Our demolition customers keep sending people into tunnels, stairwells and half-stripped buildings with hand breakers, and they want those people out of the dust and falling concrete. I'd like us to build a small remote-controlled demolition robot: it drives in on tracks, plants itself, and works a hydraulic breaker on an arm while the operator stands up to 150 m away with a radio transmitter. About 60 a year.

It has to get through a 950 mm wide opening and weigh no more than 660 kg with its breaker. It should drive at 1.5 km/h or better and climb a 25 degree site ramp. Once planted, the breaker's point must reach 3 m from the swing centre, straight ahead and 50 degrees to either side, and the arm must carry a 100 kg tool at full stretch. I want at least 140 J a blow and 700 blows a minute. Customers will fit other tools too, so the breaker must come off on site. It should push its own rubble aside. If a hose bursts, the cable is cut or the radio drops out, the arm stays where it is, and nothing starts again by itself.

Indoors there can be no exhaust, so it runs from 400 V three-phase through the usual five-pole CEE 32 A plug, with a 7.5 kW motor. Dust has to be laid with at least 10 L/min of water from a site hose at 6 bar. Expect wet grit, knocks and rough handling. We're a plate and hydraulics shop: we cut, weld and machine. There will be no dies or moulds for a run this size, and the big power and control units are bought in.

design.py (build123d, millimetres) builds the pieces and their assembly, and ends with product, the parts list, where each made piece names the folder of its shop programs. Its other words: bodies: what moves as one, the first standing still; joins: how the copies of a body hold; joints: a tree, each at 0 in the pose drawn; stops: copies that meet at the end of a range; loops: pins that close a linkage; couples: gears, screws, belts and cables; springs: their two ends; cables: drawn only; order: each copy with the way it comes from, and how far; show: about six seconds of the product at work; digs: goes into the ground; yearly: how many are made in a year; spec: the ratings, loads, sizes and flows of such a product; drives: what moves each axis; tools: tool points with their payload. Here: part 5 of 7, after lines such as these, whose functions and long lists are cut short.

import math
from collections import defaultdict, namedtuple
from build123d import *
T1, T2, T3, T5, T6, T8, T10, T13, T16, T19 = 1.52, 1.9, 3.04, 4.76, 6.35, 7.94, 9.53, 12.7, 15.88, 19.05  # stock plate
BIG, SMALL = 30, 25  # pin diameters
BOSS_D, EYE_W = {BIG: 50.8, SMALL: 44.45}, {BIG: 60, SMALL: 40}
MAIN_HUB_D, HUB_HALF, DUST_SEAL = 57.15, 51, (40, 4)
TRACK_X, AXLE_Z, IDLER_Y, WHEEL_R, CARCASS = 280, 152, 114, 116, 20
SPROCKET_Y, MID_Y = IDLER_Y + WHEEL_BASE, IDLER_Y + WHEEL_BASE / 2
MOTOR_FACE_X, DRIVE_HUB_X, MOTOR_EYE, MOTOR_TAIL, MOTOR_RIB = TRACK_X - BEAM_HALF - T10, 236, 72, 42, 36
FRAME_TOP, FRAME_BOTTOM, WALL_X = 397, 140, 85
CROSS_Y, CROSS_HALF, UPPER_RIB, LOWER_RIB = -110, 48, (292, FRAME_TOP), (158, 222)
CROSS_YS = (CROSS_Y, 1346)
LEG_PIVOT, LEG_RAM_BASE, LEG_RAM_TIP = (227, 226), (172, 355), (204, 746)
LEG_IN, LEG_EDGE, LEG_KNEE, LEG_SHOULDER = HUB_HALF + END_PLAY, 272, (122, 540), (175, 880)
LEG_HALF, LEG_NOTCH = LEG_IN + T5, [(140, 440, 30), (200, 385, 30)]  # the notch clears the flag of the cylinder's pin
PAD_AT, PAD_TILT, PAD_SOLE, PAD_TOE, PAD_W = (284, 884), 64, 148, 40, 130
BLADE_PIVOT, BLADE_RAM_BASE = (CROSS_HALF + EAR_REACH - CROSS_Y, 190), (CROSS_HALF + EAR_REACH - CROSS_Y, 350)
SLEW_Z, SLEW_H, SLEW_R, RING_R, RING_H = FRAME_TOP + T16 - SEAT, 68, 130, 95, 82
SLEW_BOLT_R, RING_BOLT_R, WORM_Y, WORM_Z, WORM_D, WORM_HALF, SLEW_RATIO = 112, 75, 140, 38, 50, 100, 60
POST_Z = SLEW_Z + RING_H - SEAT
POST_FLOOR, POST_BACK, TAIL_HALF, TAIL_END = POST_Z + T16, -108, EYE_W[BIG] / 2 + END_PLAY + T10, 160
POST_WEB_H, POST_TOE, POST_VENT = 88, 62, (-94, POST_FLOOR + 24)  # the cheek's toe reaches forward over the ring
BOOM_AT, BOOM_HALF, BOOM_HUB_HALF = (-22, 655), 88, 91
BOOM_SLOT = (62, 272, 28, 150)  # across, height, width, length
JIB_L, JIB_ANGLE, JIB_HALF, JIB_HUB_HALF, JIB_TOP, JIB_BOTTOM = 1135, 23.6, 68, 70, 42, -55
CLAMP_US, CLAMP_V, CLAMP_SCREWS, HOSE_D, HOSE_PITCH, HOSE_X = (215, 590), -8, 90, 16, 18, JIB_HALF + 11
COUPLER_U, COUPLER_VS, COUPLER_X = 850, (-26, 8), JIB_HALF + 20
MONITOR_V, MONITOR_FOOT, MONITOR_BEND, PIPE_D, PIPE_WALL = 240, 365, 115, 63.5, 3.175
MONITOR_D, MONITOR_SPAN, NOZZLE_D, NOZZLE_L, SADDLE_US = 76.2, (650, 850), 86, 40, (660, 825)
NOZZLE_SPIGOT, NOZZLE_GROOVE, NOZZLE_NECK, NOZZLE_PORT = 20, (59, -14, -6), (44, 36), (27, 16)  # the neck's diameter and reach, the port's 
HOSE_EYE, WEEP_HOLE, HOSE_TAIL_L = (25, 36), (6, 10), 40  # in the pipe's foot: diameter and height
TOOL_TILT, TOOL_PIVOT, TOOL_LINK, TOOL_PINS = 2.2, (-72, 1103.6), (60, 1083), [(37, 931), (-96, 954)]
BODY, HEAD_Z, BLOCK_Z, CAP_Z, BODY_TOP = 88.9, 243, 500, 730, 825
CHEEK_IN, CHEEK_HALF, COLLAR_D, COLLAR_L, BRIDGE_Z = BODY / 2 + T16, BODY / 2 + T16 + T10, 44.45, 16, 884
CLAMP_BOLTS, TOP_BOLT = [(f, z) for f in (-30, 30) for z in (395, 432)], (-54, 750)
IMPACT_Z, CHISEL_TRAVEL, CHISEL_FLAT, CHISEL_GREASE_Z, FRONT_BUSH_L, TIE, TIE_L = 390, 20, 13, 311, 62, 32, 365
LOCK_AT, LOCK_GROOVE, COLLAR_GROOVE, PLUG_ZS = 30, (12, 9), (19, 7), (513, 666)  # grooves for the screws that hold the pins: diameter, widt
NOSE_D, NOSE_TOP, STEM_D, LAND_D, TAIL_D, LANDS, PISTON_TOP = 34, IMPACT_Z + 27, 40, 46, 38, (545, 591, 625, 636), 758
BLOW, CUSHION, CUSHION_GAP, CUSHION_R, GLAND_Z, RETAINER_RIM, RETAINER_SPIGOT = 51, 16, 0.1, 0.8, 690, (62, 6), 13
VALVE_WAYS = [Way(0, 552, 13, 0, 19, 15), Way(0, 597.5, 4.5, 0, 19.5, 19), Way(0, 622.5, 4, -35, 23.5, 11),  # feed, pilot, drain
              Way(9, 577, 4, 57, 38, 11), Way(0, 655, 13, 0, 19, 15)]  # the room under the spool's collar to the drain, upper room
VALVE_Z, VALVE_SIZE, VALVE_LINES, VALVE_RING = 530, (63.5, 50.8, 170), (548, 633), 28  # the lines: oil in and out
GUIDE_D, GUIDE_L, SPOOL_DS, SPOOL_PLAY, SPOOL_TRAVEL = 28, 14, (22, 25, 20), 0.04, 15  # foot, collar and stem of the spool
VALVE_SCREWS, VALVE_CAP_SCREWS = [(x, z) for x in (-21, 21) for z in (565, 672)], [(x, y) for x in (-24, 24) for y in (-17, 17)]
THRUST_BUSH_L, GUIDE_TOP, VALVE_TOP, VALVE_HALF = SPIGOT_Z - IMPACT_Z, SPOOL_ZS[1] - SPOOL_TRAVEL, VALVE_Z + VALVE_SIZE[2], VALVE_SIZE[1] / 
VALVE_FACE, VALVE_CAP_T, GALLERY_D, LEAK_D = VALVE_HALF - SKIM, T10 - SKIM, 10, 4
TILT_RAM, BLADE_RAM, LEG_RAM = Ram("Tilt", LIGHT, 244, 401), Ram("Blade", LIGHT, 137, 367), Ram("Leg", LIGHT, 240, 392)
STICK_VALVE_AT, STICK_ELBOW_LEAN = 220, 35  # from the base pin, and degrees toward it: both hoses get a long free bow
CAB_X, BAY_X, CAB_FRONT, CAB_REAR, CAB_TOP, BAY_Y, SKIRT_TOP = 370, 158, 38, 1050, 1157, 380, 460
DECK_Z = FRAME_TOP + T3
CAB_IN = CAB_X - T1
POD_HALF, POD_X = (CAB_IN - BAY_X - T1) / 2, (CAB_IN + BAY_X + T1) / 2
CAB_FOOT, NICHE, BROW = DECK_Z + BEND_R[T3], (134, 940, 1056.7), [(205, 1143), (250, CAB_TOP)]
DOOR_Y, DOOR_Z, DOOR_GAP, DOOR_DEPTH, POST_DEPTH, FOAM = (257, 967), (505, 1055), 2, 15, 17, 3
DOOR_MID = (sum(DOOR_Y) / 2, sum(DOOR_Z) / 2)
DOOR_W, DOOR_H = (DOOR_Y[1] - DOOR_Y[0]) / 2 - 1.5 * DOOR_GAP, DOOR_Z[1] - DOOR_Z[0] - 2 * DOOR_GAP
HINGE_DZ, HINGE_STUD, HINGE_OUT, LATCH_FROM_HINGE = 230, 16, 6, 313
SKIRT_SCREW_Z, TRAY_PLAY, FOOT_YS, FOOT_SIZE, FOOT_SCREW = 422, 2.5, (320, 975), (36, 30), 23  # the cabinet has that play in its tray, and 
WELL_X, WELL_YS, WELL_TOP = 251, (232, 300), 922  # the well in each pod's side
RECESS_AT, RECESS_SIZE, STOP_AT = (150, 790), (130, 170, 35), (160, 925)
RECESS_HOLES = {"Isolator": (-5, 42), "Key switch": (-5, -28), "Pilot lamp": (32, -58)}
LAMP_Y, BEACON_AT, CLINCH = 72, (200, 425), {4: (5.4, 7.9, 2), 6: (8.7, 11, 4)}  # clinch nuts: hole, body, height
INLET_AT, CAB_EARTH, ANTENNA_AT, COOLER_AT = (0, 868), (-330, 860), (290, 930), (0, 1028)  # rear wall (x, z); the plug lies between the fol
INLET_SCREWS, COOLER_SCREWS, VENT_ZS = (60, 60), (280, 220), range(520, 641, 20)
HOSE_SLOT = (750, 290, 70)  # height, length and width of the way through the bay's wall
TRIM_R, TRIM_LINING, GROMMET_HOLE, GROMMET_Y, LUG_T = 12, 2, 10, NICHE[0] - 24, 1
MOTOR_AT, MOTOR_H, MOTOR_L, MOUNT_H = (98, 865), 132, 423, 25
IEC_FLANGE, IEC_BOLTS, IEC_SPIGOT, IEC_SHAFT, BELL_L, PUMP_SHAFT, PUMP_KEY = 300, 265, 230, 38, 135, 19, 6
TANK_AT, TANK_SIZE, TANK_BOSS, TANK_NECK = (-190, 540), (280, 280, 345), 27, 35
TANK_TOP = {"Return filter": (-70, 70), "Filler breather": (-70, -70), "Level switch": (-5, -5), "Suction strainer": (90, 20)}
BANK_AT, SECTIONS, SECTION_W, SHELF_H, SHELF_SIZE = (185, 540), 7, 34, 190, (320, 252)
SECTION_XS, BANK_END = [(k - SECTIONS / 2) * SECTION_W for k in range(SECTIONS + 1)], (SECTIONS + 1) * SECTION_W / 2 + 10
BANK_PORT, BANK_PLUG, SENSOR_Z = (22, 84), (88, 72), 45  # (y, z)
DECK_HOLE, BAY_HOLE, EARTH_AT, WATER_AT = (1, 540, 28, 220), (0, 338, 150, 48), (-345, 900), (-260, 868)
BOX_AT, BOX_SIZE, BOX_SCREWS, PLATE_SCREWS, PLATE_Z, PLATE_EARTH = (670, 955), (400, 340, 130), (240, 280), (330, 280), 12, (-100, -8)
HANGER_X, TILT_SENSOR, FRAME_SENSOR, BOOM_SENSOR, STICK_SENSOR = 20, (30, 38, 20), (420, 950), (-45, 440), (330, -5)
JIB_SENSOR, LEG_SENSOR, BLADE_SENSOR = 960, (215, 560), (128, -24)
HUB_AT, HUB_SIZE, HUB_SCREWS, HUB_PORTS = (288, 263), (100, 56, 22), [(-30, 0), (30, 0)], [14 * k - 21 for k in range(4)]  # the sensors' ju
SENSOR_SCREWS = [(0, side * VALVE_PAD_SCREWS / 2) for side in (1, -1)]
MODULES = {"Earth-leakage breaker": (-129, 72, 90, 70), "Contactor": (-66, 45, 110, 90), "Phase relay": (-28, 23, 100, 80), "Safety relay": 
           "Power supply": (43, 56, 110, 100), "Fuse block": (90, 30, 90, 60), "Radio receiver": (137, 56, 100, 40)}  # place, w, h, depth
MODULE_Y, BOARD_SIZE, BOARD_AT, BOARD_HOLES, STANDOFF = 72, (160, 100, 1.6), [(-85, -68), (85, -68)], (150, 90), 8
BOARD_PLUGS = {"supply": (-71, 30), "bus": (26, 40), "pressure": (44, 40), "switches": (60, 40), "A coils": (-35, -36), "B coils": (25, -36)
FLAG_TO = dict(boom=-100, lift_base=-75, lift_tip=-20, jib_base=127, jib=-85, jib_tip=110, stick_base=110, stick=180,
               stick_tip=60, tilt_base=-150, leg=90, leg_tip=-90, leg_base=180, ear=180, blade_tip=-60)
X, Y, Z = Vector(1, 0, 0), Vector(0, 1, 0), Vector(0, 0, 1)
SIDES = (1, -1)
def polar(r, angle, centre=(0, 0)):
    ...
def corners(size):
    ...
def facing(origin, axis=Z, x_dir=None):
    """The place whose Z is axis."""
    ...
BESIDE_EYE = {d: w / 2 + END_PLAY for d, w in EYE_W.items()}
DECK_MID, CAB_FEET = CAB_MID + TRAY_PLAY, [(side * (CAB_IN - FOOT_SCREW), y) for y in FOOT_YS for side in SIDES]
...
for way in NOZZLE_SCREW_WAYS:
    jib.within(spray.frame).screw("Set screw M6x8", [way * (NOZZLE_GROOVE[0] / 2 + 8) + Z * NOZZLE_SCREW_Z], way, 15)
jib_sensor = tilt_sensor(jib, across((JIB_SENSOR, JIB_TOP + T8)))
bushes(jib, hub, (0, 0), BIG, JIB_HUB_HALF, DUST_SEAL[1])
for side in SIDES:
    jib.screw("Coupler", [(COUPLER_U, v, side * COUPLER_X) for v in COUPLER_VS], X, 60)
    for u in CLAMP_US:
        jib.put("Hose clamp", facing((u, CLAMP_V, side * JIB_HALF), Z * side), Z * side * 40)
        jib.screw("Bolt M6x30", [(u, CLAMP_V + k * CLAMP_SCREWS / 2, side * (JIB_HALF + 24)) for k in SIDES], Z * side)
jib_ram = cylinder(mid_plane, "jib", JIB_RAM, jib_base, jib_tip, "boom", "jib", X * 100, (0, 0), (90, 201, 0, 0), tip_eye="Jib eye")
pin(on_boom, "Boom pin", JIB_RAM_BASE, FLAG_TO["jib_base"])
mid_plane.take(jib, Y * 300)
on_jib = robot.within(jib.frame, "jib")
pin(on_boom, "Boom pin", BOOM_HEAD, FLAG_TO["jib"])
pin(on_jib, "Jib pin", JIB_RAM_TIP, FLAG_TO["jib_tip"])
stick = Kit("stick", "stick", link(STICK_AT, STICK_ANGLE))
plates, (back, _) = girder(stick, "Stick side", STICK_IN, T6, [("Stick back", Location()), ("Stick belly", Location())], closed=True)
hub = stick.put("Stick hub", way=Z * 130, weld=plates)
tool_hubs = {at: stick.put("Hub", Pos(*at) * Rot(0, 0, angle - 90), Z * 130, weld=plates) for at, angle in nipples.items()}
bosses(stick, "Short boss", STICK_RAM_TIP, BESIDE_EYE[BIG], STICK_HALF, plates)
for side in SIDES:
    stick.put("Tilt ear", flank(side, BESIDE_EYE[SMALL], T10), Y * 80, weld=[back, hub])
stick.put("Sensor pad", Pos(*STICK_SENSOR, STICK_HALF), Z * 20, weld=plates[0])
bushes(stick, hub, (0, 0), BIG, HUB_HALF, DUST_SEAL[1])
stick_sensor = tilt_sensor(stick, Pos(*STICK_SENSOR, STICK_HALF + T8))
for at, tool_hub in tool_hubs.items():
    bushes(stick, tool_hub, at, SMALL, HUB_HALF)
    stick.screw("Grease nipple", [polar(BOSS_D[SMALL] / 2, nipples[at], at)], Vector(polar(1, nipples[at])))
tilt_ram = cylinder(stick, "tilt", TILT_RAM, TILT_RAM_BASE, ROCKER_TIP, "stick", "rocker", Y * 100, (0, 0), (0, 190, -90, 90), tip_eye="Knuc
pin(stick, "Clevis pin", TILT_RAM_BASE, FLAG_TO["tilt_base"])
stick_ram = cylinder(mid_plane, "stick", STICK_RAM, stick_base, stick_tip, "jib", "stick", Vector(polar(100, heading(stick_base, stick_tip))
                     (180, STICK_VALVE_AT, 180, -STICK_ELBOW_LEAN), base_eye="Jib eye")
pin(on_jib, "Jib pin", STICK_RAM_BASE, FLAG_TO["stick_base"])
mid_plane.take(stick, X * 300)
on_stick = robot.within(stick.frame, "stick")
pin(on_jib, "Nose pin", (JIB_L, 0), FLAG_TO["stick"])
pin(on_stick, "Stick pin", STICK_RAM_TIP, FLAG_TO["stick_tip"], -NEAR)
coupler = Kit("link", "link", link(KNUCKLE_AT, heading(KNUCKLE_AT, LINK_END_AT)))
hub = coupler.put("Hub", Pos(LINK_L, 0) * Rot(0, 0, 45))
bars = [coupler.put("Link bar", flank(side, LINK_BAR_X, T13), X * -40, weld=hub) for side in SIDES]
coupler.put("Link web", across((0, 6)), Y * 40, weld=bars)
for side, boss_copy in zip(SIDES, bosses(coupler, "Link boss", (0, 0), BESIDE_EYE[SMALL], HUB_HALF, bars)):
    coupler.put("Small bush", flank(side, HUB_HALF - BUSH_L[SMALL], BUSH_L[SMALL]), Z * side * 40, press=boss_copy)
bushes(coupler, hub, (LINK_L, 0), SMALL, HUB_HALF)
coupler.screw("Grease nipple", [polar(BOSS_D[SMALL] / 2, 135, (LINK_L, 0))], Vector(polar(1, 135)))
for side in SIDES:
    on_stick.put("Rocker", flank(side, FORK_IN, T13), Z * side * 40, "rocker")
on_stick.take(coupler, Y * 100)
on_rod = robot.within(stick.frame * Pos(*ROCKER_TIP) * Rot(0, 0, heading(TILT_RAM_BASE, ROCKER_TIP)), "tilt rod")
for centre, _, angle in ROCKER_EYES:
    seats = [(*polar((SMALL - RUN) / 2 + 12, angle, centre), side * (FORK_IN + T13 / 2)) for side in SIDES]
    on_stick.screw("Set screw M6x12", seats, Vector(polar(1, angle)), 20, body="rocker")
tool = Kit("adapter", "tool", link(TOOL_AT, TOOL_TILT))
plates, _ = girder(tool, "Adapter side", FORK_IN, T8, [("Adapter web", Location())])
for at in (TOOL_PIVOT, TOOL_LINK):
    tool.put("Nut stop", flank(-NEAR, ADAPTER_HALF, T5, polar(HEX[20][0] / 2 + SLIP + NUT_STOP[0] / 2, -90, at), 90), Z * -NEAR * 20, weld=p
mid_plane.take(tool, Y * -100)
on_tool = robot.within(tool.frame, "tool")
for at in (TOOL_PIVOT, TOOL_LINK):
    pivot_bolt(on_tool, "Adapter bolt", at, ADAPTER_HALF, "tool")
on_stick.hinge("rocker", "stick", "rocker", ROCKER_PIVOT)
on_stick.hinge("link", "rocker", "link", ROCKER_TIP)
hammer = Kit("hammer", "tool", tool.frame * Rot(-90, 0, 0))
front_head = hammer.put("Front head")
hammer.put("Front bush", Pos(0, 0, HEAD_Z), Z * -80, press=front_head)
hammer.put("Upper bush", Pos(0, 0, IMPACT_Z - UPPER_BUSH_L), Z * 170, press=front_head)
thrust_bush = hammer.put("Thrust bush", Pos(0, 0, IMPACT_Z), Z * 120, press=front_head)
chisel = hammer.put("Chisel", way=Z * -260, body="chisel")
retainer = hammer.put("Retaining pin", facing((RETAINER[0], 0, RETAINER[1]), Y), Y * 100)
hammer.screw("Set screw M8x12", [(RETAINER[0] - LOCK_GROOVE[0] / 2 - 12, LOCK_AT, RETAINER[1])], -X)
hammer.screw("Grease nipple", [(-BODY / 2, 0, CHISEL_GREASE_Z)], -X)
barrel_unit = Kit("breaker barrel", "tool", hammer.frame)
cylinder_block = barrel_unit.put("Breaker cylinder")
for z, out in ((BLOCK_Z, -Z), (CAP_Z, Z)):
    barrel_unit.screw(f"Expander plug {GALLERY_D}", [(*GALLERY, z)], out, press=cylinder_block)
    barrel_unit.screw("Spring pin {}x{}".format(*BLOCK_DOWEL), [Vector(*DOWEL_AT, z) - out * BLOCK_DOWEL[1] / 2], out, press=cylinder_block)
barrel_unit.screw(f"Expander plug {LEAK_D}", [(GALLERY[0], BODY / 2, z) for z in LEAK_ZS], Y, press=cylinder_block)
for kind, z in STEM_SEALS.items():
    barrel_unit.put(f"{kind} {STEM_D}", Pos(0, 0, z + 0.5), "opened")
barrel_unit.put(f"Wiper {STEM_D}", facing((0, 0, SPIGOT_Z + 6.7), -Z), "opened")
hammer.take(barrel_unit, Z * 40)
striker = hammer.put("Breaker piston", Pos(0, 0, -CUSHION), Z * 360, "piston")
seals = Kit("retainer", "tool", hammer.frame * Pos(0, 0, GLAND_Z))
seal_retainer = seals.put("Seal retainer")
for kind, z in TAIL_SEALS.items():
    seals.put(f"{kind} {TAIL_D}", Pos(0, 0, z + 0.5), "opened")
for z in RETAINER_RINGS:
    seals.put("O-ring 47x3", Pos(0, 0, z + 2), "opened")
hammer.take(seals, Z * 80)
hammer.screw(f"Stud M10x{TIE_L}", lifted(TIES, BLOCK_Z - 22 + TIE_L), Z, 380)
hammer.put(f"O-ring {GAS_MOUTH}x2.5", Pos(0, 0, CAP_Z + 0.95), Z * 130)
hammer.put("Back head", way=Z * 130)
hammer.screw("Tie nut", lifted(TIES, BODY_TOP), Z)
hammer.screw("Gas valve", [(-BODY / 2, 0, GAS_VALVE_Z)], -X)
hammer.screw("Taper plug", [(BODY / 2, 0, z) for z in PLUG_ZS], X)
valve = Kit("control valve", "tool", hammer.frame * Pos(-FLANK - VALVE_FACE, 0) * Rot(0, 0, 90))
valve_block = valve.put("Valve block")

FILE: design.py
spool = valve.put("Valve spool", Pos(0, 0, -SPOOL_TRAVEL), Z * -130, "spool")
spool_guide = valve.put("Spool guide", Pos(0, 0, GUIDE_TOP - GUIDE_L), Z * -60, press=valve_block)
for z, out in ((VALVE_Z, -1), (VALVE_TOP, 1)):
    valve.screw(f"O-ring {VALVE_RING}x2", [(0, 0, z - out * 0.75)], Z * out)
    valve.screw("Valve cap", [(0, 0, z)], Z * out)
    valve.screw("Cap screw M6x20", lifted(VALVE_CAP_SCREWS, z + out * VALVE_CAP_T), Z * out)
for way in VALVE_WAYS:
    valve.screw(f"O-ring {way.ring}x2", [(way.across, 0.5 - VALVE_FACE, way.z)], -Y)
breaker_ports = [valve.frame * facing((0, VALVE_HALF, z), Y, Z) * Rot(0, 0, turn) for z, turn in zip(VALVE_LINES, (14, -8))]
for place in breaker_ports:
    valve.within(place).put("Elbow", way=Z * 20)
hammer.take(valve, X * -40)
hammer.within(valve.frame).screw("Cap screw M8x60", [(x, VALVE_HALF, z) for x, z in VALVE_SCREWS], Y, 70)
hammer.slide("chisel", "tool", "chisel", (0, 0, HEAD_Z), Z, {0: [chisel, retainer], CHISEL_TRAVEL: [chisel, thrust_bush]}, after={"blow": CUSHION}, holds_by="load")
hammer.slide("blow", "tool", "piston", (0, 0, GLAND_Z), Z, {0: [striker, cylinder_block], CUSHION + GLAND_Z - LANDS[3]: [striker, seal_retainer]}, holds_by="load")
valve.slide("spool", "tool", "spool", (0, 0, GUIDE_TOP), Z, {0: [spool, spool_guide], SPOOL_TRAVEL: [spool, valve_block]}, holds_by="load")

breaker = Kit("breaker", "tool", tool.frame)
cheeks, (bridge,) = girder(breaker, "Breaker cheek", CHEEK_IN, T10, [("Cheek bridge", across((0, BRIDGE_Z)))])
breaker.put("Cheek apron", facing((BODY / 2, BRIDGE_Z, 0), X, -Z), X * 40, weld=[bridge, *cheeks])
breaker.take(hammer, Y * -560)
for side in SIDES:
    for piece in ("Lower pad", "Upper pad"):
        breaker.put(piece, flank(side, BODY / 2, T16), X * 140)
    breaker.screw("Bolt M16x40", lifted(CLAMP_BOLTS, side * CHEEK_HALF), Z * side, 50)
breaker.screw("Bolt M16x160", lifted([TOP_BOLT], NEAR * CHEEK_HALF), Z * NEAR, 190)
breaker.screw("Lock nut M16", lifted([TOP_BOLT], -NEAR * CHEEK_HALF), Z * -NEAR)
mid_plane.take(breaker, X * 250)
for at in TOOL_PINS:
    on_tool.put("Tool pin", Pos(*at), Z * NEAR * 200)
    for side in SIDES:
        on_tool.put("Pin collar", facing((*at, side * CHEEK_HALF), Z * side, -X if at[0] < 0 else Y), Z * side * 30)
        outward = -X if at[0] < 0 else Y
        on_tool.screw("Cap screw M6x16", [Vector(*at, side * (CHEEK_HALF + COLLAR_L / 2)) + outward * (COLLAR_GROOVE[0] / 2 + 16)], outward)


# Outriggers
LEGS, leg_rams, leg_sensors = [], {}, {}
for y, out, end in zip(CROSS_YS, SIDES, ("front", "rear")):
    for side, hand in HANDS.items():
        name, face = f"{end} {hand} leg", side * out
        corner = robot.within(Plane((0, y, 0), x_dir=X * side, z_dir=Y * -side).location)
        bushes(corner, leg_hubs[y, side], LEG_PIVOT, SMALL, HUB_HALF)
        corner.screw("Grease nipple", [(LEG_PIVOT[0], LEG_PIVOT[1] - BOSS_D[SMALL] / 2, 0)], -Y)
        leg_rams[y, side] = cylinder(corner, name, LEG_RAM, LEG_RAM_BASE, LEG_RAM_TIP, "frame", name, Vector(polar(200, 60)), (90, 90), (90, 205))
        pin(corner, "Cross pin", LEG_RAM_BASE, FLAG_TO["leg_base"], face)
        leg = Kit(name, name, corner.frame)
        plates = [leg.put("Leg plate", flank(1, LEG_IN, T5))]
        webs = [leg.put("Leg outer web", across((LEG_EDGE - 2, 0), 90), Z * -120, weld=plates), leg.put("Leg inner web", way=Z * -120, weld=plates)]
        plates.append(leg.put("Leg plate", flank(-1, LEG_IN, T5), Z * -40, weld=webs))
        bosses(leg, "Leg boss", LEG_RAM_TIP, BESIDE_EYE[SMALL], LEG_HALF, plates)
        leg.put("Foot pad", Pos(*PAD_AT) * Rot(0, 0, -PAD_TILT), Vector(polar(50, 90 - PAD_TILT)), weld=plates)
        inward = facing((*LEG_SENSOR, -face * LEG_HALF), Z * -face, Y)
        leg.put("Black sensor pad", inward, Z * -face * 20, weld=plates[face > 0])
        leg_sensors[y, side] = tilt_sensor(leg, inward * Pos(0, 0, T8))
        corner.take(leg, Vector(polar(640, 80)))
        pin(corner, "Leg pin", LEG_PIVOT, FLAG_TO["leg"], face, name)
        pin(corner, "Leg pin", LEG_RAM_TIP, FLAG_TO["leg_tip"], -face, name)
        axis_of(corner, name, "frame", LEG_PIVOT, leg_rams[y, side], 45, sense=-1)
        LEGS.append(name)

# Cabinet
cab = Kit("cabinet", "frame")
shell = cab.within(Plane.YZ.location)
roof = shell.put("Roof")
bay_wall = cab.put("Bay wall", facing((0, BAY_Y + T2, 0), -Y), Y * -40, weld=roof)
cab_walls, wells = {}, {}
for side in SIDES:
    cheek = shell.put("Bay cheek", flank(side, BAY_X, T1), X * -60, weld=bay_wall)
    pod = shell.put("Pod front", Pos(0, 0, side * POD_X), Z * side * 260, weld=[cheek, roof])
    wells[side] = cab.put("Hatch wall" if side > 0 else "Well wall", facing((0, 0, CAB_FOOT if side > 0 else WELL_TOP), Z * side, X * side), X * side * 220, weld=[cheek, pod])
    cab.put("Well lid", facing((0, 0, WELL_TOP + T1 * (side < 0)), Z * side, X * side), X * side * 220, weld=[cheek, wells[side]])
    if side > 0:
        cab.screw("Clinch nut M6", [(WELL_X, y, z) for y, z in COVER_SCREWS], -X, 15, press=wells[side])
    cab_walls[side] = shell.put("Control wall" if side > 0 else "Plain wall", flank(side, CAB_IN, T1), Z * side * 40, weld=[pod, roof])
    between_doors = Plane((side * CAB_X, *DOOR_MID), x_dir=Z * side, z_dir=-Y).location
    cab.put("Door seal", between_doors, X * side * 40, glue=cab.put("Door post", between_doors, X * -side * 40, weld=cab_walls[side]))
    for y in FOOT_YS:
        stand = cab.put("Cabinet foot", facing((side * CAB_IN, y, DECK_Z), Z, X * -side), X * -side * 40, weld=cab_walls[side])
        cab.put("Clinch nut M6", Pos(side * (CAB_IN - FOOT_SCREW), y, DECK_Z + T3), Z * 15, press=stand)
    cab.screw("Clinch nut M6", [(side * POD_X, CAB_FRONT + T1, SKIRT_SCREW_Z)], Y, 15, press=pod)
hanger = Kit("hanger", "frame", Plane.YZ.offset(HANGER_X).location)
hanger_plate = hanger.put("Box hanger")
hanger.screw("Clinch nut M6", lifted(shifted(SENSOR_SCREWS, FRAME_SENSOR), T2), Z, press=hanger_plate)
cab.take(hanger, [Y * 20, Z * -760])
joins.extend([hanger_plate, other, "weld"] for other in (bay_wall, roof))
recess_floor = CAB_IN - RECESS_SIZE[2]
cab.put("Control recess", facing((recess_floor, *RECESS_AT), X), X * -50, weld=cab_walls[1])
cab.screw("Clinch nut M6", [(x, CAB_REAR - T1, z) for x, z in PANEL_SCREWS], -Y, 15, press=roof)
shell.put("Well cover", Pos(0, 0, WELL_X + T1), [Z * 20, Y * -260])
cab.screw("Bolt M6x12", [(WELL_X + 2 * T1, y, z) for y, z in COVER_SCREWS], X, 20)
cab.put("Wall grommet", facing((0, BAY_Y + T2, HOSE_SLOT[0]), -Y), "opened")


def panel_device(parts, seat, axis, x_dir=None):
    cab.step([cab.copy(piece, facing(seat, axis, x_dir)) for piece in parts], axis * 60)
    cab.screw("Panel nut", [Vector(seat) - axis * T1], -axis, 55)


panel_device(["Stop switch", "Stop mushroom"], (CAB_X, *STOP_AT), X)
for name, at in RECESS_HOLES.items():
    panel_device([name], (recess_floor + T1, RECESS_AT[0] + at[0], RECESS_AT[1] + at[1]), X)
panel_device(["Beacon base", "Beacon dome"], (*BEACON_AT, CAB_TOP), Z)
panel_device(["Antenna"], (ANTENNA_AT[0], CAB_REAR, ANTENNA_AT[1]), Y, -X)
panel_device(["Water coupling"], (WATER_AT[0], CAB_REAR, WATER_AT[1]), Y)
water_valve = cab.within(facing((WATER_AT[0], CAB_REAR - 16, WATER_AT[1]), -Y))
water_valve.put("Water valve", way=Z * 20)
frame_sensor = tilt_sensor(cab, facing((HANGER_X, *FRAME_SENSOR), -X, -Y))
for side in SIDES:
    cab.step([cab.copy(piece, Pos(side * POD_X, LAMP_Y, NICHE[1])) for piece in ("Work lamp", "Lamp lens")], Z * 150)
    cab.screw("Lock nut M8", [(side * POD_X, LAMP_Y, NICHE[1] - T1)], -Z, 20)
    cab.put("Lamp grommet", Pos(side * POD_X, GROMMET_Y, NICHE[1] - T1), "opened")
cab.screw("Power inlet", [(INLET_AT[0], CAB_REAR, INLET_AT[1])], Y)
cab.screw("Button screw M5x20", [(x, CAB_REAR + 9, z) for x, z in shifted(corners(INLET_SCREWS), INLET_AT)], Y)
cab.screw("Lock nut M5", [(x, CAB_REAR - T1, z) for x, z in shifted(corners(INLET_SCREWS), INLET_AT)], -Y)
for piece, y, axis in (("Button screw M6x12", CAB_REAR, Y), ("Earth lug", CAB_REAR - T1, -Y), ("Lock nut M6", CAB_REAR - T1 - LUG_T, -Y)):
    cab.screw(piece, [(CAB_EARTH[0], y, CAB_EARTH[1])], axis)
cab.screw("Oil cooler", [(COOLER_AT[0], CAB_REAR - T1, COOLER_AT[1])], -Y)
cab.screw("Button screw M6x12", [(x, CAB_REAR, z) for x, z in shifted(corners(COOLER_SCREWS), COOLER_AT)], Y)

control = Kit("control box", "frame", facing((HANGER_X + T2, *BOX_AT), X))
control.put("Control box")
gear_plate = Kit("switchgear", "frame", control.frame * Pos(0, 0, PLATE_Z))
carrier = gear_plate.put("Mounting plate")
gear_plate.step([gear_plate.copy("Standoff", Pos(x, y), press=carrier) for x, y in STANDOFFS], Z * -20)

gear_plate.screw("Clinch nut M4", lifted(MODULE_SCREWS, 0), -Z, press=carrier)
gear_plate.screw("Clinch nut M6", lifted([PLATE_EARTH], 0), -Z, press=carrier)
gear_plate.screw("Earth lug", lifted([PLATE_EARTH], T2), Z)
gear_plate.screw("Button screw M6x10", lifted([PLATE_EARTH], T2 + LUG_T), Z)
for at in BOARD_AT:
    gear_plate.put("Driver board", Pos(*at, STANDOFF), Z * 30)
gear_plate.screw("Button screw M3x6", lifted(STANDOFFS, STANDOFF + BOARD_SIZE[2]), Z)
for name, (x, *_) in MODULES.items():
    gear_plate.put(name, Pos(x, MODULE_Y, T2), Z * 120)
    gear_plate.screw("Button screw M4x8", lifted(module_screws(name), T2 + 3), Z)
control.take(gear_plate, Z * 150)
control.screw("Button screw M5x10", lifted(corners(PLATE_SCREWS), PLATE_Z + T2), Z, 140)
control.put("Box lid", Pos(0, 0, BOX_SIZE[2]), Z * 40)
control.screw("Button screw M5x10", lifted(LID_SCREWS, BOX_SIZE[2] + 2), Z)
cab.take(control, Z * -760)
cab.screw("Button screw M6x10", [(HANGER_X, y, z) for y, z in shifted(corners(BOX_SCREWS), BOX_AT)], -X)

for side, hand in HANDS.items():
    for y, toward, end in zip(DOOR_Y, SIDES, ("front", "rear")):
        name = f"{end} {hand} door"
        jamb = cab.within(Plane((side * CAB_X, y, DOOR_MID[1]), x_dir=Y * toward, z_dir=X * -side).location)  # Z points into the cabinet
        door = Kit(name, name, jamb.frame)
        door.put("Door", Pos(DOOR_GAP + DOOR_W / 2, 0))
        lock = facing((LATCH_FROM_HINGE, 0, 0), -Z, X)
        latch = door.step([door.copy("Latch body", lock), door.copy("Latch handle", lock, name + " latch")], Z * -40)
        door.screw("Latch nut", [(LATCH_FROM_HINGE, 0, T1)], Z)
        door.screw("Latch cam", [(LATCH_FROM_HINGE, 0, LATCH_L + 0.1)], Z, body=name + " latch")
        door.screw("Cap screw M4x8", [(LATCH_FROM_HINGE, 0, LATCH_L + 0.1 + T3)], Z, body=name + " latch")
        for dz in (-HINGE_DZ, HINGE_DZ):
            knuckle = facing((0, dz, -HINGE_OUT), Y, X)
            door.step([door.copy("Hinge leaf", knuckle), door.copy("Hinge base", knuckle, "frame")], Z * -30)
            door.screw("Lock nut M5", [(HINGE_STUD, dz, T1)], Z)
        cab.steps.append({"group": name, "steps": door.steps[:3] + door.steps[5:]})
        jamb.step(["@" + name], Z * -60)
        cab.steps.extend(door.steps[3:5])
        jamb.screw("Lock nut M5", [(-HINGE_STUD, dz, T1) for dz in (-HINGE_DZ, HINGE_DZ)], Z)
        jamb.hinge(name + " latch", name, name + " latch", (LATCH_FROM_HINGE, 0, 0), holds_by=latch)
        jamb.hinge(name, "frame", name, (0, 0, -HINGE_OUT), Y, range=[0, 110], after={name + " latch": 90}, holds_by="hand")
robot.take(cab, [Y * TRAY_PLAY, Z * 800])
robot.screw("Button screw M6x10", [(side * POD_X, CAB_FRONT - T3, SKIRT_SCREW_Z) for side in SIDES], -Y, 15)
robot.screw("Washer M6", lifted(CAB_FEET, FRAME_TOP), -Z, 20)
robot.screw("Bolt M6x12", lifted(CAB_FEET, FRAME_TOP - WASHER_T), -Z, 20)
robot.put("Rear panel", facing((0, CAB_REAR + T1, 0), -Y), Y * 30)
robot.screw("Button screw M6x10", [(x, CAB_REAR + T1, z) for x, z in PANEL_SCREWS], Y, 15)

# ---------------------------------------------------------------- hoses
# Tank > strainer > pump > upper bank (arm, breaker, swing) > its carry-over > lower bank (blade, outriggers, tracks) > cooler > filter > tank.
at, on_post = robot.spot, robot.within(Location(), "post")
LOWER_Z, UPPER_Z, SMALL_HOSE, SLACK = DECK_Z, DECK_Z + SHELF_H, 11, 40
GATHER = 0.85  # the bundle narrows so inside the first section
PUMP_X, PUMP_Z = MOTOR_AT[0] + BELL_L + 82, DECK_Z + MOUNT_H + MOTOR_H - 15
(STRAINER_X, STRAINER_Y), (FILTER_X, FILTER_Y) = shifted([TANK_TOP["Suction strainer"], TANK_TOP["Return filter"]], TANK_AT)
SUCTION_Y, SUCTION_Z = TANK_AT[1] + TANK_SIZE[1] / 2 + 38, DECK_Z + 50
TANK_LID, COOLER_Y, COOLER_Z = DECK_Z + TANK_H + 12, CAB_REAR - T1 - 66, COOLER_AT[1] - 70


def port(bank, k, row, height):
    """A port of section k (row -1: A, 1: B), and a spot at that height above it."""
    return [at(BANK_AT[0] + SECTION_XS[k], BANK_AT[1] + row * BANK_PORT[0], z) for z in (bank + BANK_PORT[1], height)]


def ferrule(body, start, toward, length=42, d=HOSE_D + 4, finish="zinc steel"):
    line(d, finish, (body, start), (body, start + (toward - start).normalized() * length))


INLET_X = BANK_AT[0] + SECTION_XS[-1]
line(28, HOSE, at(STRAINER_X, STRAINER_Y + 40, TANK_LID + 24), *[at(x, SUCTION_Y, z) for x, z in ((STRAINER_X, TANK_LID + 24), (STRAINER_X, SUCTION_Z), (100, SUCTION_Z), (PUMP_X, PUMP_Z))],
     at(PUMP_X, MOTOR_AT[1] - 57, PUMP_Z), bend=3.2)
line(18, HOSE, at(PUMP_X, MOTOR_AT[1] + 57, PUMP_Z), at(PUMP_X, 990, PUMP_Z), at(PUMP_X, 990, 770), *port(UPPER_Z, -1, 1, 770)[::-1])
line(18, HOSE, *port(UPPER_Z, -1, -1, 755), at(INLET_X, 350, 755), at(INLET_X, 350, 545), *port(LOWER_Z, -1, -1, 545)[::-1])
line(18, HOSE, *[at(INLET_X + x, y, z) for x, y, z in ((0, BANK_AT[1] - 45, UPPER_Z + 45), (0, 398, UPPER_Z + 45), (24, 398, 545), (0, 398, LOWER_Z + 45), (0, BANK_AT[1] - 45, LOWER_Z + 45))])
line(18, HOSE, *port(LOWER_Z, -1, 1, 545), at(INLET_X - 40, 770, 545), at(INLET_X - 40, 770, 730), at(132, 920, 730), at(132, 920, COOLER_Z), at(132, COOLER_Y, COOLER_Z))
line(18, HOSE, at(-132, COOLER_Y, COOLER_Z), at(-132, 880, COOLER_Z), at(FILTER_X, 750, TANK_LID + 31), at(FILTER_X, FILTER_Y + 38, TANK_LID + 31))


def below_deck(k, row):
    """From a port of the lower bank through the deck, to where the hose turns fore or aft."""
    lane = 2 * k + (row > 0)
    y, height = DECK_HOLE[1] + 14 * (lane - 6.5), 524 + 8 * k
    return [*port(LOWER_Z, k, row, height), at(DECK_HOLE[0], y, height), at(DECK_HOLE[0], y, 300 - 13 * lane if k < 3 else 156 + 13 * lane)]


def round_the_base(fitted, row, run):
    """Along the underside of a cylinder to its lock valve."""
    return mouth_of(fitted.kit.body, fitted.ports[row > 0], run)[::-1]


for row in SIDES:
    line(SMALL_HOSE, HOSE, *below_deck(0, row), at(7 * row, 0, 262), at(12 * row, CROSS_YS[0] - 60, 255), *round_the_base(blade_ram, row, 45))
    for k, ((y, side), fitted) in enumerate(leg_rams.items(), 1):
        x = side * (30 + 7 * row)
        line(SMALL_HOSE, HOSE, *below_deck(k, row), at(x, (3 * y + MID_Y) / 4, 240 + 7 * row), at(x, y + 7 * row * -side, 240 + 7 * row), at(side * 150, y + 7 * row * -side, 240 + 7 * row),
             *round_the_base(fitted, row, 150))
    for k, side in enumerate(SIDES, 5):
        x, y, z = side * (MOTOR_FACE_X - 49), SPROCKET_Y + 16 * row, 285 + 8 * row
        line(SMALL_HOSE, HOSE, *below_deck(k, row), at(side * 10, 830, z), at(x, 930, z), at(x, y, z), at(x, y, AXLE_Z + 56))
    z, height = SLEW_Z + WORM_Z + 12 * row, HOSE_SLOT[0] + 3 + 10 * row
    line(SMALL_HOSE, HOSE, *port(UPPER_Z, 6, row, height), at(130, BAY_Y + 50, height), at(130, BAY_Y - 45 - 8 * row, height), at(138, BAY_Y - 45 - 8 * row, z), at(170, 240, z), at(170, WORM_Y + 41, z))


def into_the_bay(k, row):
    """From a port of the upper bank through the bay's wall; the A hoses keep to the near side."""
    z, x = HOSE_SLOT[0] + 3 + 10 * row, 20 + 18 * k if row < 0 else 18 * k - 110
    return [*port(UPPER_Z, k, row, z), at(x, BAY_Y + 50, z), at(x, BAY_Y - 70, z)]


def through_the_slew(x, row, place):
    """Down the bay and through its floor, under the deck's bearer, and up the slew ring's bore. There the bundle only twists, and nothing hangs in the sweep of the post's tail."""
    y, z = BAY_HOLE[1] + 9 * row, 312 - 9 * row
    return [at(x, y, FRAME_TOP), at(x, y, z), at(x, 200, z), at(*place, z), on_post.spot(*place, POST_Z - 10)]


def past_the_foot(place, x, reach):
    """From the bore over the post's brace and round the back of the first section's foot, so far from its pin, to the window in its back."""
    corner = on_post.spot(1.2 * x, reach - BOOM_AT[0], max(674 - reach, POST_FLOOR + POST_WEB_H + 2))
    return [on_post.spot(*place, 556), corner, on_boom.spot(-reach - 2, 20, -x), on_boom.spot(-reach - 2, 110, -GATHER * x)]


def up_the_boom(x, row):
    """Up inside the first section, through its bulkhead in two rows, and out behind its head."""
    return [*[on_boom.spot(f, z, -GATHER * x) for f, z in ((-30, 240 - abs(x)), (-32 + 5 * row, 480))], *[on_boom.spot(f, z, -x) for f, z in ((-150, 566), (-272, 572), (-272, 690))]]


def along_the_jib(lane, side, x):
    """Over the second section's foot and through both clamps of one flank; lane 0 is the lowest."""
    v = CLAMP_V + (lane - 1.5) * HOSE_PITCH
    return [on_jib.spot(*p) for p in ((-10, 88, -x), (75 + 8 * lane, 62 + 6 * lane, side * (HOSE_X + 3)), (CLAMP_US[0] - 60, v, side * HOSE_X), (CLAMP_US[1] + 14, v, side * HOSE_X),
                                         (CLAMP_US[1] + 50, v, side * HOSE_X))]


def arm_hose(k, side, lane, *rest, bend=6):
    x, place = -side * (64 - 16 * lane), (-side * (38 - 14 * (lane // 2)), (14, -4, -14, -31)[lane])
    line(HOSE_D, HOSE, *into_the_bay(k, side), *through_the_slew(-side * (52 - 17 * (lane // 2)), 1 - 2 * (lane % 2), place),
         *past_the_foot(place, -side * (64 - 12 * (lane // 2)), (92, 76, 94, 82)[lane]), *up_the_boom(x, 2 * (lane % 2) - 1), *along_the_jib(lane, side, x), *rest, bend=bend)


for side, elbow in zip((NEAR, -NEAR), lift_ram.ports):
    place = (-side * 12, 34)
    line(SMALL_HOSE, HOSE, *into_the_bay(0, side), *through_the_slew(-side * 17, -1, place), on_post.spot(*place, 545), on_post.spot(-side * 21, 232, 630),
         *mouth_of(lift_ram.kit.body, elbow, 80 if side == NEAR else 50)[::-1])
for side, elbow, z in zip((-NEAR, NEAR), jib_ram.ports, (235, 285)):
    across_slot, place = NEAR * (BOOM_SLOT[0] - 4), (-side * 16, 16)
    line(SMALL_HOSE, HOSE, *into_the_bay(1, side), *through_the_slew(-side * 17, 1, place), *past_the_foot(place, -side * 20, 73), on_boom.spot(-5, z, across_slot),
         on_boom.spot(70, z - 25 * (side > 0), across_slot), *mouth_of(jib_ram.kit.body, elbow, 42)[::-1])
    ferrule(jib_ram.kit.body, *[point for _, point in mouth_of(jib_ram.kit.body, elbow, 1)], 8, 14)
# The stick cylinder rocks through 13 degrees. Its hoses leave the front clamps in free bows that stand out from the bundle, and flex on four diameters or more.
arm_hose(2, NEAR, 0, on_jib.spot(735, -58, NEAR * (HOSE_X + 12)), *mouth_of(stick_ram.kit.body, stick_ram.ports[1], 35)[::-1])
beside_the_barrel = [stick_ram.kit.spot(60, y, STICK_VALVE_AT) for y in (-25, 25, 54)]
arm_hose(2, -NEAR, 0, on_jib.spot(715, -58, -NEAR * (HOSE_X + 8)), *beside_the_barrel[:2])
line(8, PIPE, *beside_the_barrel[1:], *mouth_of(stick_ram.kit.body, stick_ram.ports[0], 26)[::-1])
for side in SIDES:
    for k, lane, v in zip((3, 4), (1, 2), COUPLER_VS):  # the breaker, and a spare circuit for other tools
        arm_hose(k, side, lane, on_jib.spot(COUPLER_U - 110, v, side * COUPLER_X), on_jib.spot(COUPLER_U - 45, v, side * COUPLER_X))
    over_the_nose = [on_jib.spot(COUPLER_U - 30, 40, side * (HOSE_X + 3)), on_jib.spot(JIB_L - 30, 48, side * 88), on_stick.spot(-28, 100, side * 84)]
    ends = [tilt_ram.kit.spot(NEAR * x, 3, z) for x, z in ((58, 60), (52, 192))] if side == NEAR else mouth_of(tilt_ram.kit.body, tilt_ram.ports[0], 55)[::-1]
    arm_hose(5, side, 3, *over_the_nose, *ends, bend=SLACK)
    ferrule(tilt_ram.kit.body, ends[1][1], ends[0][1], 62 if side == NEAR else 42)
over_the_barrel = ((NEAR * 52, 3, 192), (NEAR * 52, 3, 262), (NEAR * 40, -35.5, 300), (45, -35.5, 300))
line(6, PIPE, *[tilt_ram.kit.spot(*p) for p in over_the_barrel], *mouth_of(tilt_ram.kit.body, tilt_ram.ports[1], 28)[::-1])

# Ties bundle the hoses of the near flank, and the couplers with the hose above them; the one ahead of the front clamp leaves the stick cylinder's hose free.
for u, d, low, high, out in ((400, 2.5, -45, 29, 90), (640, 2.5, -26, 29, 90), (915, 4, -44, 56, 105), (932, 4, -44, 56, 105)):
    inner = JIB_HALF + d / 2 + 0.2
    line(d, HOSE, *[on_jib.spot(u, v, NEAR * z) for v, z in ((0, inner), (high, inner), (high, out), (low, out), (low, inner), (-1, inner))])

# The breaker's feed hangs in a long loop, with a sleeve against chafing; its return has its slack for the stretched arm in a bow on the far flank
mouths = {side: [on_jib.spot(COUPLER_U + u, COUPLER_VS[0], side * COUPLER_X) for u in (125, 200)] for side in SIDES}
sleeve_ends = [on_tool.spot(-440, 931, -70), on_tool.spot(-182, 790, -22)]
line(HOSE_D, HOSE, *mouths[NEAR], on_jib.spot(JIB_L + 45, -25, -104), on_jib.spot(JIB_L + 15, -205, -112), on_jib.spot(830, -345, -100), on_tool.spot(-540, 1130, -88),
     on_tool.spot(-515, 975, -79), *sleeve_ends, *mouth_of("tool", breaker_ports[0], 70)[::-1], bend=SLACK)
line(HOSE_D + 7, "#d8d4d6 plastic", *sleeve_ends)
line(HOSE_D, HOSE, *mouths[-NEAR], on_jib.spot(JIB_L + 60, -25, 110), on_stick.spot(370, 30, 125), on_tool.spot(-360, 1100, 180), on_tool.spot(-360, 820, 180),
     *mouth_of("tool", breaker_ports[1], 90)[::-1], bend=SLACK)
# Water: coupling > solenoid valve > one hose over the second section's back and through the monitor's pipe > nozzle
through_the_monitor = [on_jib.spot(u, v, 0) for u, v in ((-10, 88), (150, JIB_TOP + 30), (MONITOR_FOOT + 17, JIB_TOP + 30), (MONITOR_FOOT + 17, MONITOR_V - 14), (MONITOR_SPAN[0], MONITOR_V))]
line(HOSE_D, "#2b55a8 rubber", water_valve.spot(0, 0, 56), at(WATER_AT[0], 900, WATER_AT[1]), at(-10, 820, 780), at(0, 560, 735), at(0, BAY_Y - 60, 735),
     *through_the_slew(0, 0, (0, -8)), *past_the_foot((0, -8), 0, 73), *up_the_boom(-1, -1), *through_the_monitor, spray.spot(0, 0, -NOZZLE_NECK[1] - HOSE_TAIL_L), bend=6)

# ---------------------------------------------------------------- wiring
PHASES, EARTH, PLUS, MINUS, SIGNAL = ("brown plastic", "black plastic", "grey plastic"), "#9bc22c plastic", "red plastic", "blue plastic", "white plastic"
BRIDGE = BOX_SIZE[2] - 12  # the wires cross above the switchgear


def terminal(name, end, k, height=BRIDGE):
    x, w, h, depth = MODULES[name]
    return [control.spot(x + k * w / 3.3, MODULE_Y + end * (h / 2 - 8), z) for z in (PLATE_Z + T2 + 0.65 * depth - 4, height)]


def plug(board, name, height=BRIDGE):
    return [control.spot(*shifted([BOARD_PLUGS[name]], BOARD_AT[board])[0], z) for z in (PLATE_Z + STANDOFF + BOARD_SIZE[2], height)]


def gland_way(side, k, *depths):
    """Spots on a gland's axis, so far inside the wall of the box (outside if negative); side 1 is the front."""
    return [control.spot(-side * (BOX_SIZE[0] / 2 - depth), BOX_GLANDS[k], GLAND_HEIGHT) for depth in depths]


def gland_z(k):
    return BOX_AT[1] + BOX_GLANDS[k]


def riser(side, k, height=BRIDGE):
    return [*gland_way(side, k, 0, 22), control.spot(-side * (BOX_SIZE[0] / 2 - 22), BOX_GLANDS[k], height)]


def wire(finish, start, end, d=3):
    line(d, finish, *start, *end[::-1])


def lead(d, side, k, out, *rest, inside=()):
    """A sheathed cable from its end in the box, through a gland and so far out, to the spots that follow."""
    line(d, SHEATH, *(inside or gland_way(side, k, 0)), *gland_way(side, k, -out), *rest, bend=3 if d > 10 else 5)


def from_board(board, name, side, k):
    return [*plug(board, name, GLAND_HEIGHT), *gland_way(side, k, 40 if BOX_GLANDS[k] < 0 else 20)]


BREAKER, CONTACTOR, PHASE, SAFETY, SUPPLY, FUSES, RADIO = MODULES
ISOLATOR, KEY, PILOT = [(recess_floor + T1, *shifted([hole], RECESS_AT)[0]) for hole in RECESS_HOLES.values()]
UNDER_ROOF = CAB_TOP - 22
line(14, SHEATH, at(INLET_AT[0], CAB_REAR - 26, INLET_AT[1]), *[at(x, y, z) for x, y, z in ((INLET_AT[0], 950, INLET_AT[1]), (312, 950, INLET_AT[1]), (312, 950, UNDER_ROOF), (312, 280, UNDER_ROOF))],
     *[at(ISOLATOR[0] - 24, y, ISOLATOR[2]) for y in (280, ISOLATOR[1] + 10)])
lead(14, 1, 9, 66, at(ISOLATOR[0] - 40, 404, gland_z(9)), *[at(ISOLATOR[0] - 40, y, ISOLATOR[2]) for y in (300, ISOLATOR[1] + 10)])
lead(14, -1, 6, 61, at(-60, 931, gland_z(6)), at(-60, 931, 830), at(-60, 740, 830), at(-60, 740, 715), at(-60, MOTOR_AT[1] - 60, 715))
earth_pin = [at(INLET_AT[0] - 15, y, INLET_AT[1] - 12) for y in (CAB_REAR - 26, 1000)]
line(4, EARTH, *earth_pin, at(-70, 1000, 826), at(EARTH_AT[0], 1000, 826), at(EARTH_AT[0], 945, 700), at(EARTH_AT[0], 945, DECK_Z + 3), at(EARTH_AT[0], EARTH_AT[1] + 19, DECK_Z + 3))
line(4, EARTH, *earth_pin, at(-180, 1000, 880), at(-200, 1000, 940), at(CAB_EARTH[0], 1000, 940), *[at(CAB_EARTH[0], CAB_REAR - T1 - 3, z) for z in (940, CAB_EARTH[1] + 19)])
plate_lug = [control.spot(PLATE_EARTH[0], PLATE_EARTH[1] + y, z) for y, z in ((19, PLATE_Z + T2 + 3), (30, PLATE_Z + T2 + 3), (30, BRIDGE - 1))]
for side, k in ((1, 9), (-1, 6)):
    wire(EARTH, riser(side, k, BRIDGE - 1), plate_lug)
for k, colour in zip((-1, 0, 1), PHASES):
    height = BRIDGE + 4 * (k + 1)
    wire(colour, riser(1, 9, height), terminal(BREAKER, 1, k, height))
    wire(colour, terminal(BREAKER, -1, k, height), terminal(CONTACTOR, 1, k, height))
    wire(colour, terminal(CONTACTOR, -1, k, height), riser(-1, 6, height))
    wire(colour, terminal(CONTACTOR, 1, k, height), terminal(PHASE, 1, k, height))
    wire(colour, terminal(PHASE, 1, k, height), terminal(SUPPLY, 1, k, height))
for k, colour in ((-1, PLUS), (1, MINUS)):
    height = BRIDGE + 4 * (k + 1)
    wire(colour, terminal(SUPPLY, -1, k, height), terminal(SAFETY, -1, k, height))
for start, end in ((SUPPLY, RADIO), (SAFETY, PHASE)):
    wire(MINUS, terminal(start, -1, 1, BRIDGE + 8), terminal(end, -1, 1, BRIDGE + 8), 2)
wire(MINUS, terminal(PHASE, -1, 1), terminal(CONTACTOR, -1, 1), 2)
wire(PLUS, terminal(SUPPLY, -1, -1), terminal(FUSES, 1, -1))
wire(PLUS, terminal(SAFETY, -1, 0, BRIDGE + 4), terminal(FUSES, 1, 1, BRIDGE + 4))
for k, end in enumerate([(CONTACTOR, -1, 0), (RADIO, -1, -1), (RADIO, -1, 0)], -1):  # fan, receiver, sensors
    wire(PLUS, terminal(FUSES, -1, k, BRIDGE + 2 * k), terminal(*end, BRIDGE + 2 * k), 2)
for end in ((SAFETY, 1, 1), (PHASE, -1, -1)):  # stop circuit, start circuit
    wire(PLUS, terminal(FUSES, 1, 0, BRIDGE + 2), terminal(*end, BRIDGE + 2), 2)
for start, end in (((PHASE, -1, -1), (RADIO, 1, 0)), ((RADIO, 1, 0), (CONTACTOR, -1, -1)), ((PHASE, -1, -1), (CONTACTOR, -1, 0))):  # to the start relay, on to the coil, to the self-holding contact
    wire(PLUS, terminal(*start, BRIDGE + 6), terminal(*end, BRIDGE + 6), 2)
for board in (0, 1):
    wire(SHEATH, terminal(SAFETY, -1, 0), plug(board, "supply"), 6)
wire(SIGNAL, terminal(RADIO, -1, 0), plug(1, "bus"), 4)
wire(SIGNAL, plug(1, "bus", 70), plug(0, "bus", 70), 4)
wire(SIGNAL, terminal(RADIO, 1, -1), terminal(SAFETY, 1, 0), 4)  # two stop channels and the reset


def from_terminal(name, end, k, side, gland):
    return [*terminal(name, end, k, BRIDGE + 4), *riser(side, gland, BRIDGE + 4)[:0:-1]]


def into_the_pod(k, x, z):
    """From a front gland, behind the bay's wall and forward in the left pod."""
    return [at(x, BOX_AT[0] - BOX_SIZE[0] / 2 - 45, gland_z(k)), at(x, 300, z)]


def behind_the_box(k, x):
    return at(x, BOX_AT[0] + BOX_SIZE[0] / 2 + 38, gland_z(k))


def to_the_bay(k, x, z):
    """From a rear gland along the hanger's back, and through the bay's wall."""
    return [behind_the_box(k, -25), at(-25, 470, gland_z(k)), at(x, 440, z), at(x, BAY_Y - 45, z)]


lead(6, 1, 8, 45, *into_the_pod(8, 280, STOP_AT[1]), at(280, *STOP_AT), at(CAB_X - 48, *STOP_AT), inside=from_terminal(SAFETY, 1, -1, 1, 8))
lead(5, 1, 7, 45, *into_the_pod(7, 274, KEY[2]), at(274, *KEY[1:]), at(KEY[0] - 42, *KEY[1:]), inside=from_terminal(SAFETY, 1, 1, 1, 7))
lead(5, 1, 6, 45, *into_the_pod(6, 280, PILOT[2]), at(280, *PILOT[1:]), at(PILOT[0] - 38, *PILOT[1:]), inside=[*plug(1, "signal", BRIDGE + 2), *riser(1, 6, BRIDGE + 2)[:0:-1]])
lead(5, 1, 5, 45, at(BEACON_AT[0], BEACON_AT[1], gland_z(5)), at(*BEACON_AT, CAB_TOP - 20), inside=[*plug(0, "signal", BRIDGE + 8), *riser(1, 5, BRIDGE + 8)[:0:-1]])
lead(6, -1, 5, 38, at(0, 908, gland_z(5)), at(0, 908, COOLER_AT[1]), at(0, COOLER_Y - 44, COOLER_AT[1]), inside=from_terminal(CONTACTOR, -1, 0, -1, 5))
lead(4, -1, 9, 38, behind_the_box(9, ANTENNA_AT[0]), at(ANTENNA_AT[0], 980, ANTENNA_AT[1]), at(ANTENNA_AT[0], CAB_REAR - 22, ANTENNA_AT[1]), inside=from_terminal(RADIO, 1, 1, -1, 9))
lead(5, -1, 8, 38, behind_the_box(8, -200), water_valve.spot(60, 130, 28), water_valve.spot(0, 90, 28), water_valve.spot(0, 55, 28), inside=from_terminal(RADIO, 1, 0, -1, 8))
for board, side in enumerate(SIDES):
    x, y = side * POD_X, GROMMET_Y
    way_in = into_the_pod(4, x, 890) if side > 0 else [behind_the_box(4, -330), at(-330, 480, gland_z(4)), at(x, 300, 890)]
    lead(5, side, 4, 45 if side > 0 else 38, *way_in, at(x, y, 890), at(x, y, 990), at(x, LAMP_Y + 20, 990), inside=from_board(board, "lamp", side, 4))
level_x, level_y = shifted([TANK_TOP["Level switch"]], TANK_AT)[0]
lead(5, -1, 3, 38, behind_the_box(3, -135), at(-135, 760, gland_z(3)), at(level_x, level_y, gland_z(3)), at(level_x, level_y, TANK_LID + 42), inside=from_board(1, "switches", -1, 3))
lead(5, -1, 2, 38, behind_the_box(2, -90), at(FILTER_X + 75, FILTER_Y + 60, 850), at(FILTER_X + 75, FILTER_Y, TANK_LID + 31), at(FILTER_X + 42, FILTER_Y, TANK_LID + 31),
     inside=from_board(1, "switches", -1, 2))
spare_loop = [on_jib.spot(u, v, -z) for u, v, z in ((905, 56, 66), (905, 118, 68), (860, 118, 72), (860, 58, 75))]
spare_end = [on_jib.spot(u, v, -70) for u, v in ((945, 56), (990, 82))]
lead(6, -1, 1, 38, *to_the_bay(1, -128, 765), *through_the_slew(-66, -1, (0, 18)), *past_the_foot((0, 18), 11, 72),
     *[on_boom.spot(*p) for p in ((-15, 210, -60), (-23, 488, -27), (-150, 556, -60), (-258, 586, -60), (-272, 700, -60))],
     *[on_jib.spot(u, v, -66) for u, v in ((10, 95), (200, 56), (600, 56), (680, 76), (790, 58))], *spare_loop, *spare_end, inside=from_board(0, "switches", -1, 1))
ferrule("jib", spare_end[1][1], spare_end[0][1], 40, 13, SHEATH)


def sensor_port(sensor, side):
    """Each tilt sensor passes the bus on to the next."""
    return [sensor.spot(side * (TILT_SENSOR[0] / 2 + run), 0, 12) for run in (0, 18)]


def hub_port(end, k, run):
    return [sensor_hub.spot(end * (HUB_SIZE[0] / 2 + out), HUB_PORTS[k], HUB_SIZE[2] / 2) for out in (0, run)]


lead(5, -1, 7, 38, behind_the_box(7, 8), at(8, 480, gland_z(7)), at(8, 480, FRAME_SENSOR[1]), *sensor_port(frame_sensor, -1)[::-1], inside=from_terminal(RADIO, -1, 0, -1, 7))
line(5, SHEATH, *sensor_port(frame_sensor, 1)[:1], at(8, 386, FRAME_SENSOR[1]), at(-118, 420, 775), at(-118, BAY_Y - 60, 775), through_the_slew(-66, 1, (0, 0))[0],
     at(-66, BAY_HOLE[1] + 9, 350), at(-74, 385, 325), *hub_port(1, 3, 47)[::-1])
line(5, SHEATH, *hub_port(-1, 3, 38), *through_the_slew(-66, 1, (-36, 32))[3:],
     *past_the_foot((-36, 32), -64, 74)[:3], on_boom.spot(-125, 110, 80), on_boom.spot(-110, 190, 108), *sensor_port(boom_sensor, -1)[::-1])
line(5, SHEATH, *sensor_port(boom_sensor, 1), on_boom.spot(-12, 560, 108), on_boom.spot(-120, 730, 100), *[on_jib.spot(u, v, 62) for u, v in ((150, 62), (600, 56), (JIB_SENSOR - 95, 62))],
     *sensor_port(jib_sensor, -1)[::-1])
line(5, SHEATH, *sensor_port(jib_sensor, 1), on_jib.spot(JIB_SENSOR + 80, 62, 66), on_jib.spot(JIB_L + 20, 72, 70), on_stick.spot(10, 76, 70), on_stick.spot(150, 20, 72), *sensor_port(stick_sensor, -1)[::-1])

# The leads of legs and blade cross their pivots on the axis, where they only bend.
for (y, side), sensor in leg_sensors.items():
    end, beside = (-1, y + LEG_HALF + 5) if y < MID_Y else (1, y - LEG_HALF - 5)
    window, low = (120, 270) if end < 0 else (480, 270), 218
    way_out = [*hub_port(end, 2, abs(window[0] - HUB_AT[0]) - 50)] if side < 0 else [*hub_port(end, 0, 50), at(-60, window[0], low)]
    z = window[1] if side < 0 else low
    line(5, SHEATH, *way_out, at(side * 108, window[0], z), at(side * 108, window[0] + end * 90, 285), at(side * 108, beside, 285), at(side * 160, beside, LEG_PIVOT[1]),
         at(side * (LEG_PIVOT[0] + 10), beside, LEG_PIVOT[1]), (sensor.body, Vector(side * (LEG_PIVOT[0] + 10), beside, 330)), (sensor.body, Vector(side * LEG_SENSOR[0], beside, 480)),
         *sensor_port(sensor, -1)[::-1])
on_blade = robot.within(blade.frame, "blade")
line(5, SHEATH, *hub_port(-1, 1, 230), at(-40, -30, 208), at(-40, CROSS_Y - CROSS_HALF - 12, 208), at(-86, -BLADE_PIVOT[0], BLADE_PIVOT[1]), on_blade.spot(60, -11, 90), *sensor_port(blade_sensor, -1)[::-1])
switch_x, switch_z = -WORM_HALF - 22, SLEW_Z + WORM_Z
lead(5, -1, 0, 38, *to_the_bay(0, -137, 757), at(-146, BAY_Y - 45, switch_z), at(switch_x, 240, switch_z), at(switch_x, WORM_Y + 30, switch_z),
     inside=from_board(0, "switches", -1, 0))
for board, bank in enumerate((UPPER_Z, LOWER_Z)):
    for row, name in ((-1, "A coils"), (1, "B coils")):
        k, y, z = 2 * board + (row > 0), BANK_AT[1] + row * BANK_PLUG[0], bank + BANK_PLUG[1] + 26
        first = BANK_AT[0] + SECTION_XS[0]
        way_down = [at(340, y - row * 10, z)] if bank == UPPER_Z else [at(340, y + row * 75, 720), at(285, y + row * 75, z), at(285, y, z)]
        lead(9, 1, k, 56, at(340, 414, gland_z(k)), *way_down, *[at(INLET_X - 20, y, z)] * (bank == UPPER_Z), at(first + 20, y, z), inside=from_board(board, name, 1, k))
        for x in SECTION_XS[:-1]:
            line(4, SHEATH, at(BANK_AT[0] + x + 20, y, z), at(BANK_AT[0] + x, y, z), at(BANK_AT[0] + x, y, bank + BANK_PLUG[1]))
    x = BANK_AT[0] + BANK_END + 14
    line(4, SHEATH, at(x, BANK_AT[1] - 9, bank + SENSOR_Z), at(x, 470, bank + SENSOR_Z), at(INLET_X - 20, BANK_AT[1] - BANK_PLUG[0] - 35 * board, bank + BANK_PLUG[1] + 26))  # joins the loom
    wire(SIGNAL, plug(board, "pressure", 50), plug(board, "A coils", 50))


# ---------------------------------------------------------------- what each piece is
S355, DC01, C45, CRMO, CASE, BRONZE = "structural steel S355", "steel DC01", "steel C45", "alloy steel 42CrMo4", "case-hardening steel 16MnCr5", "phosphor bronze"
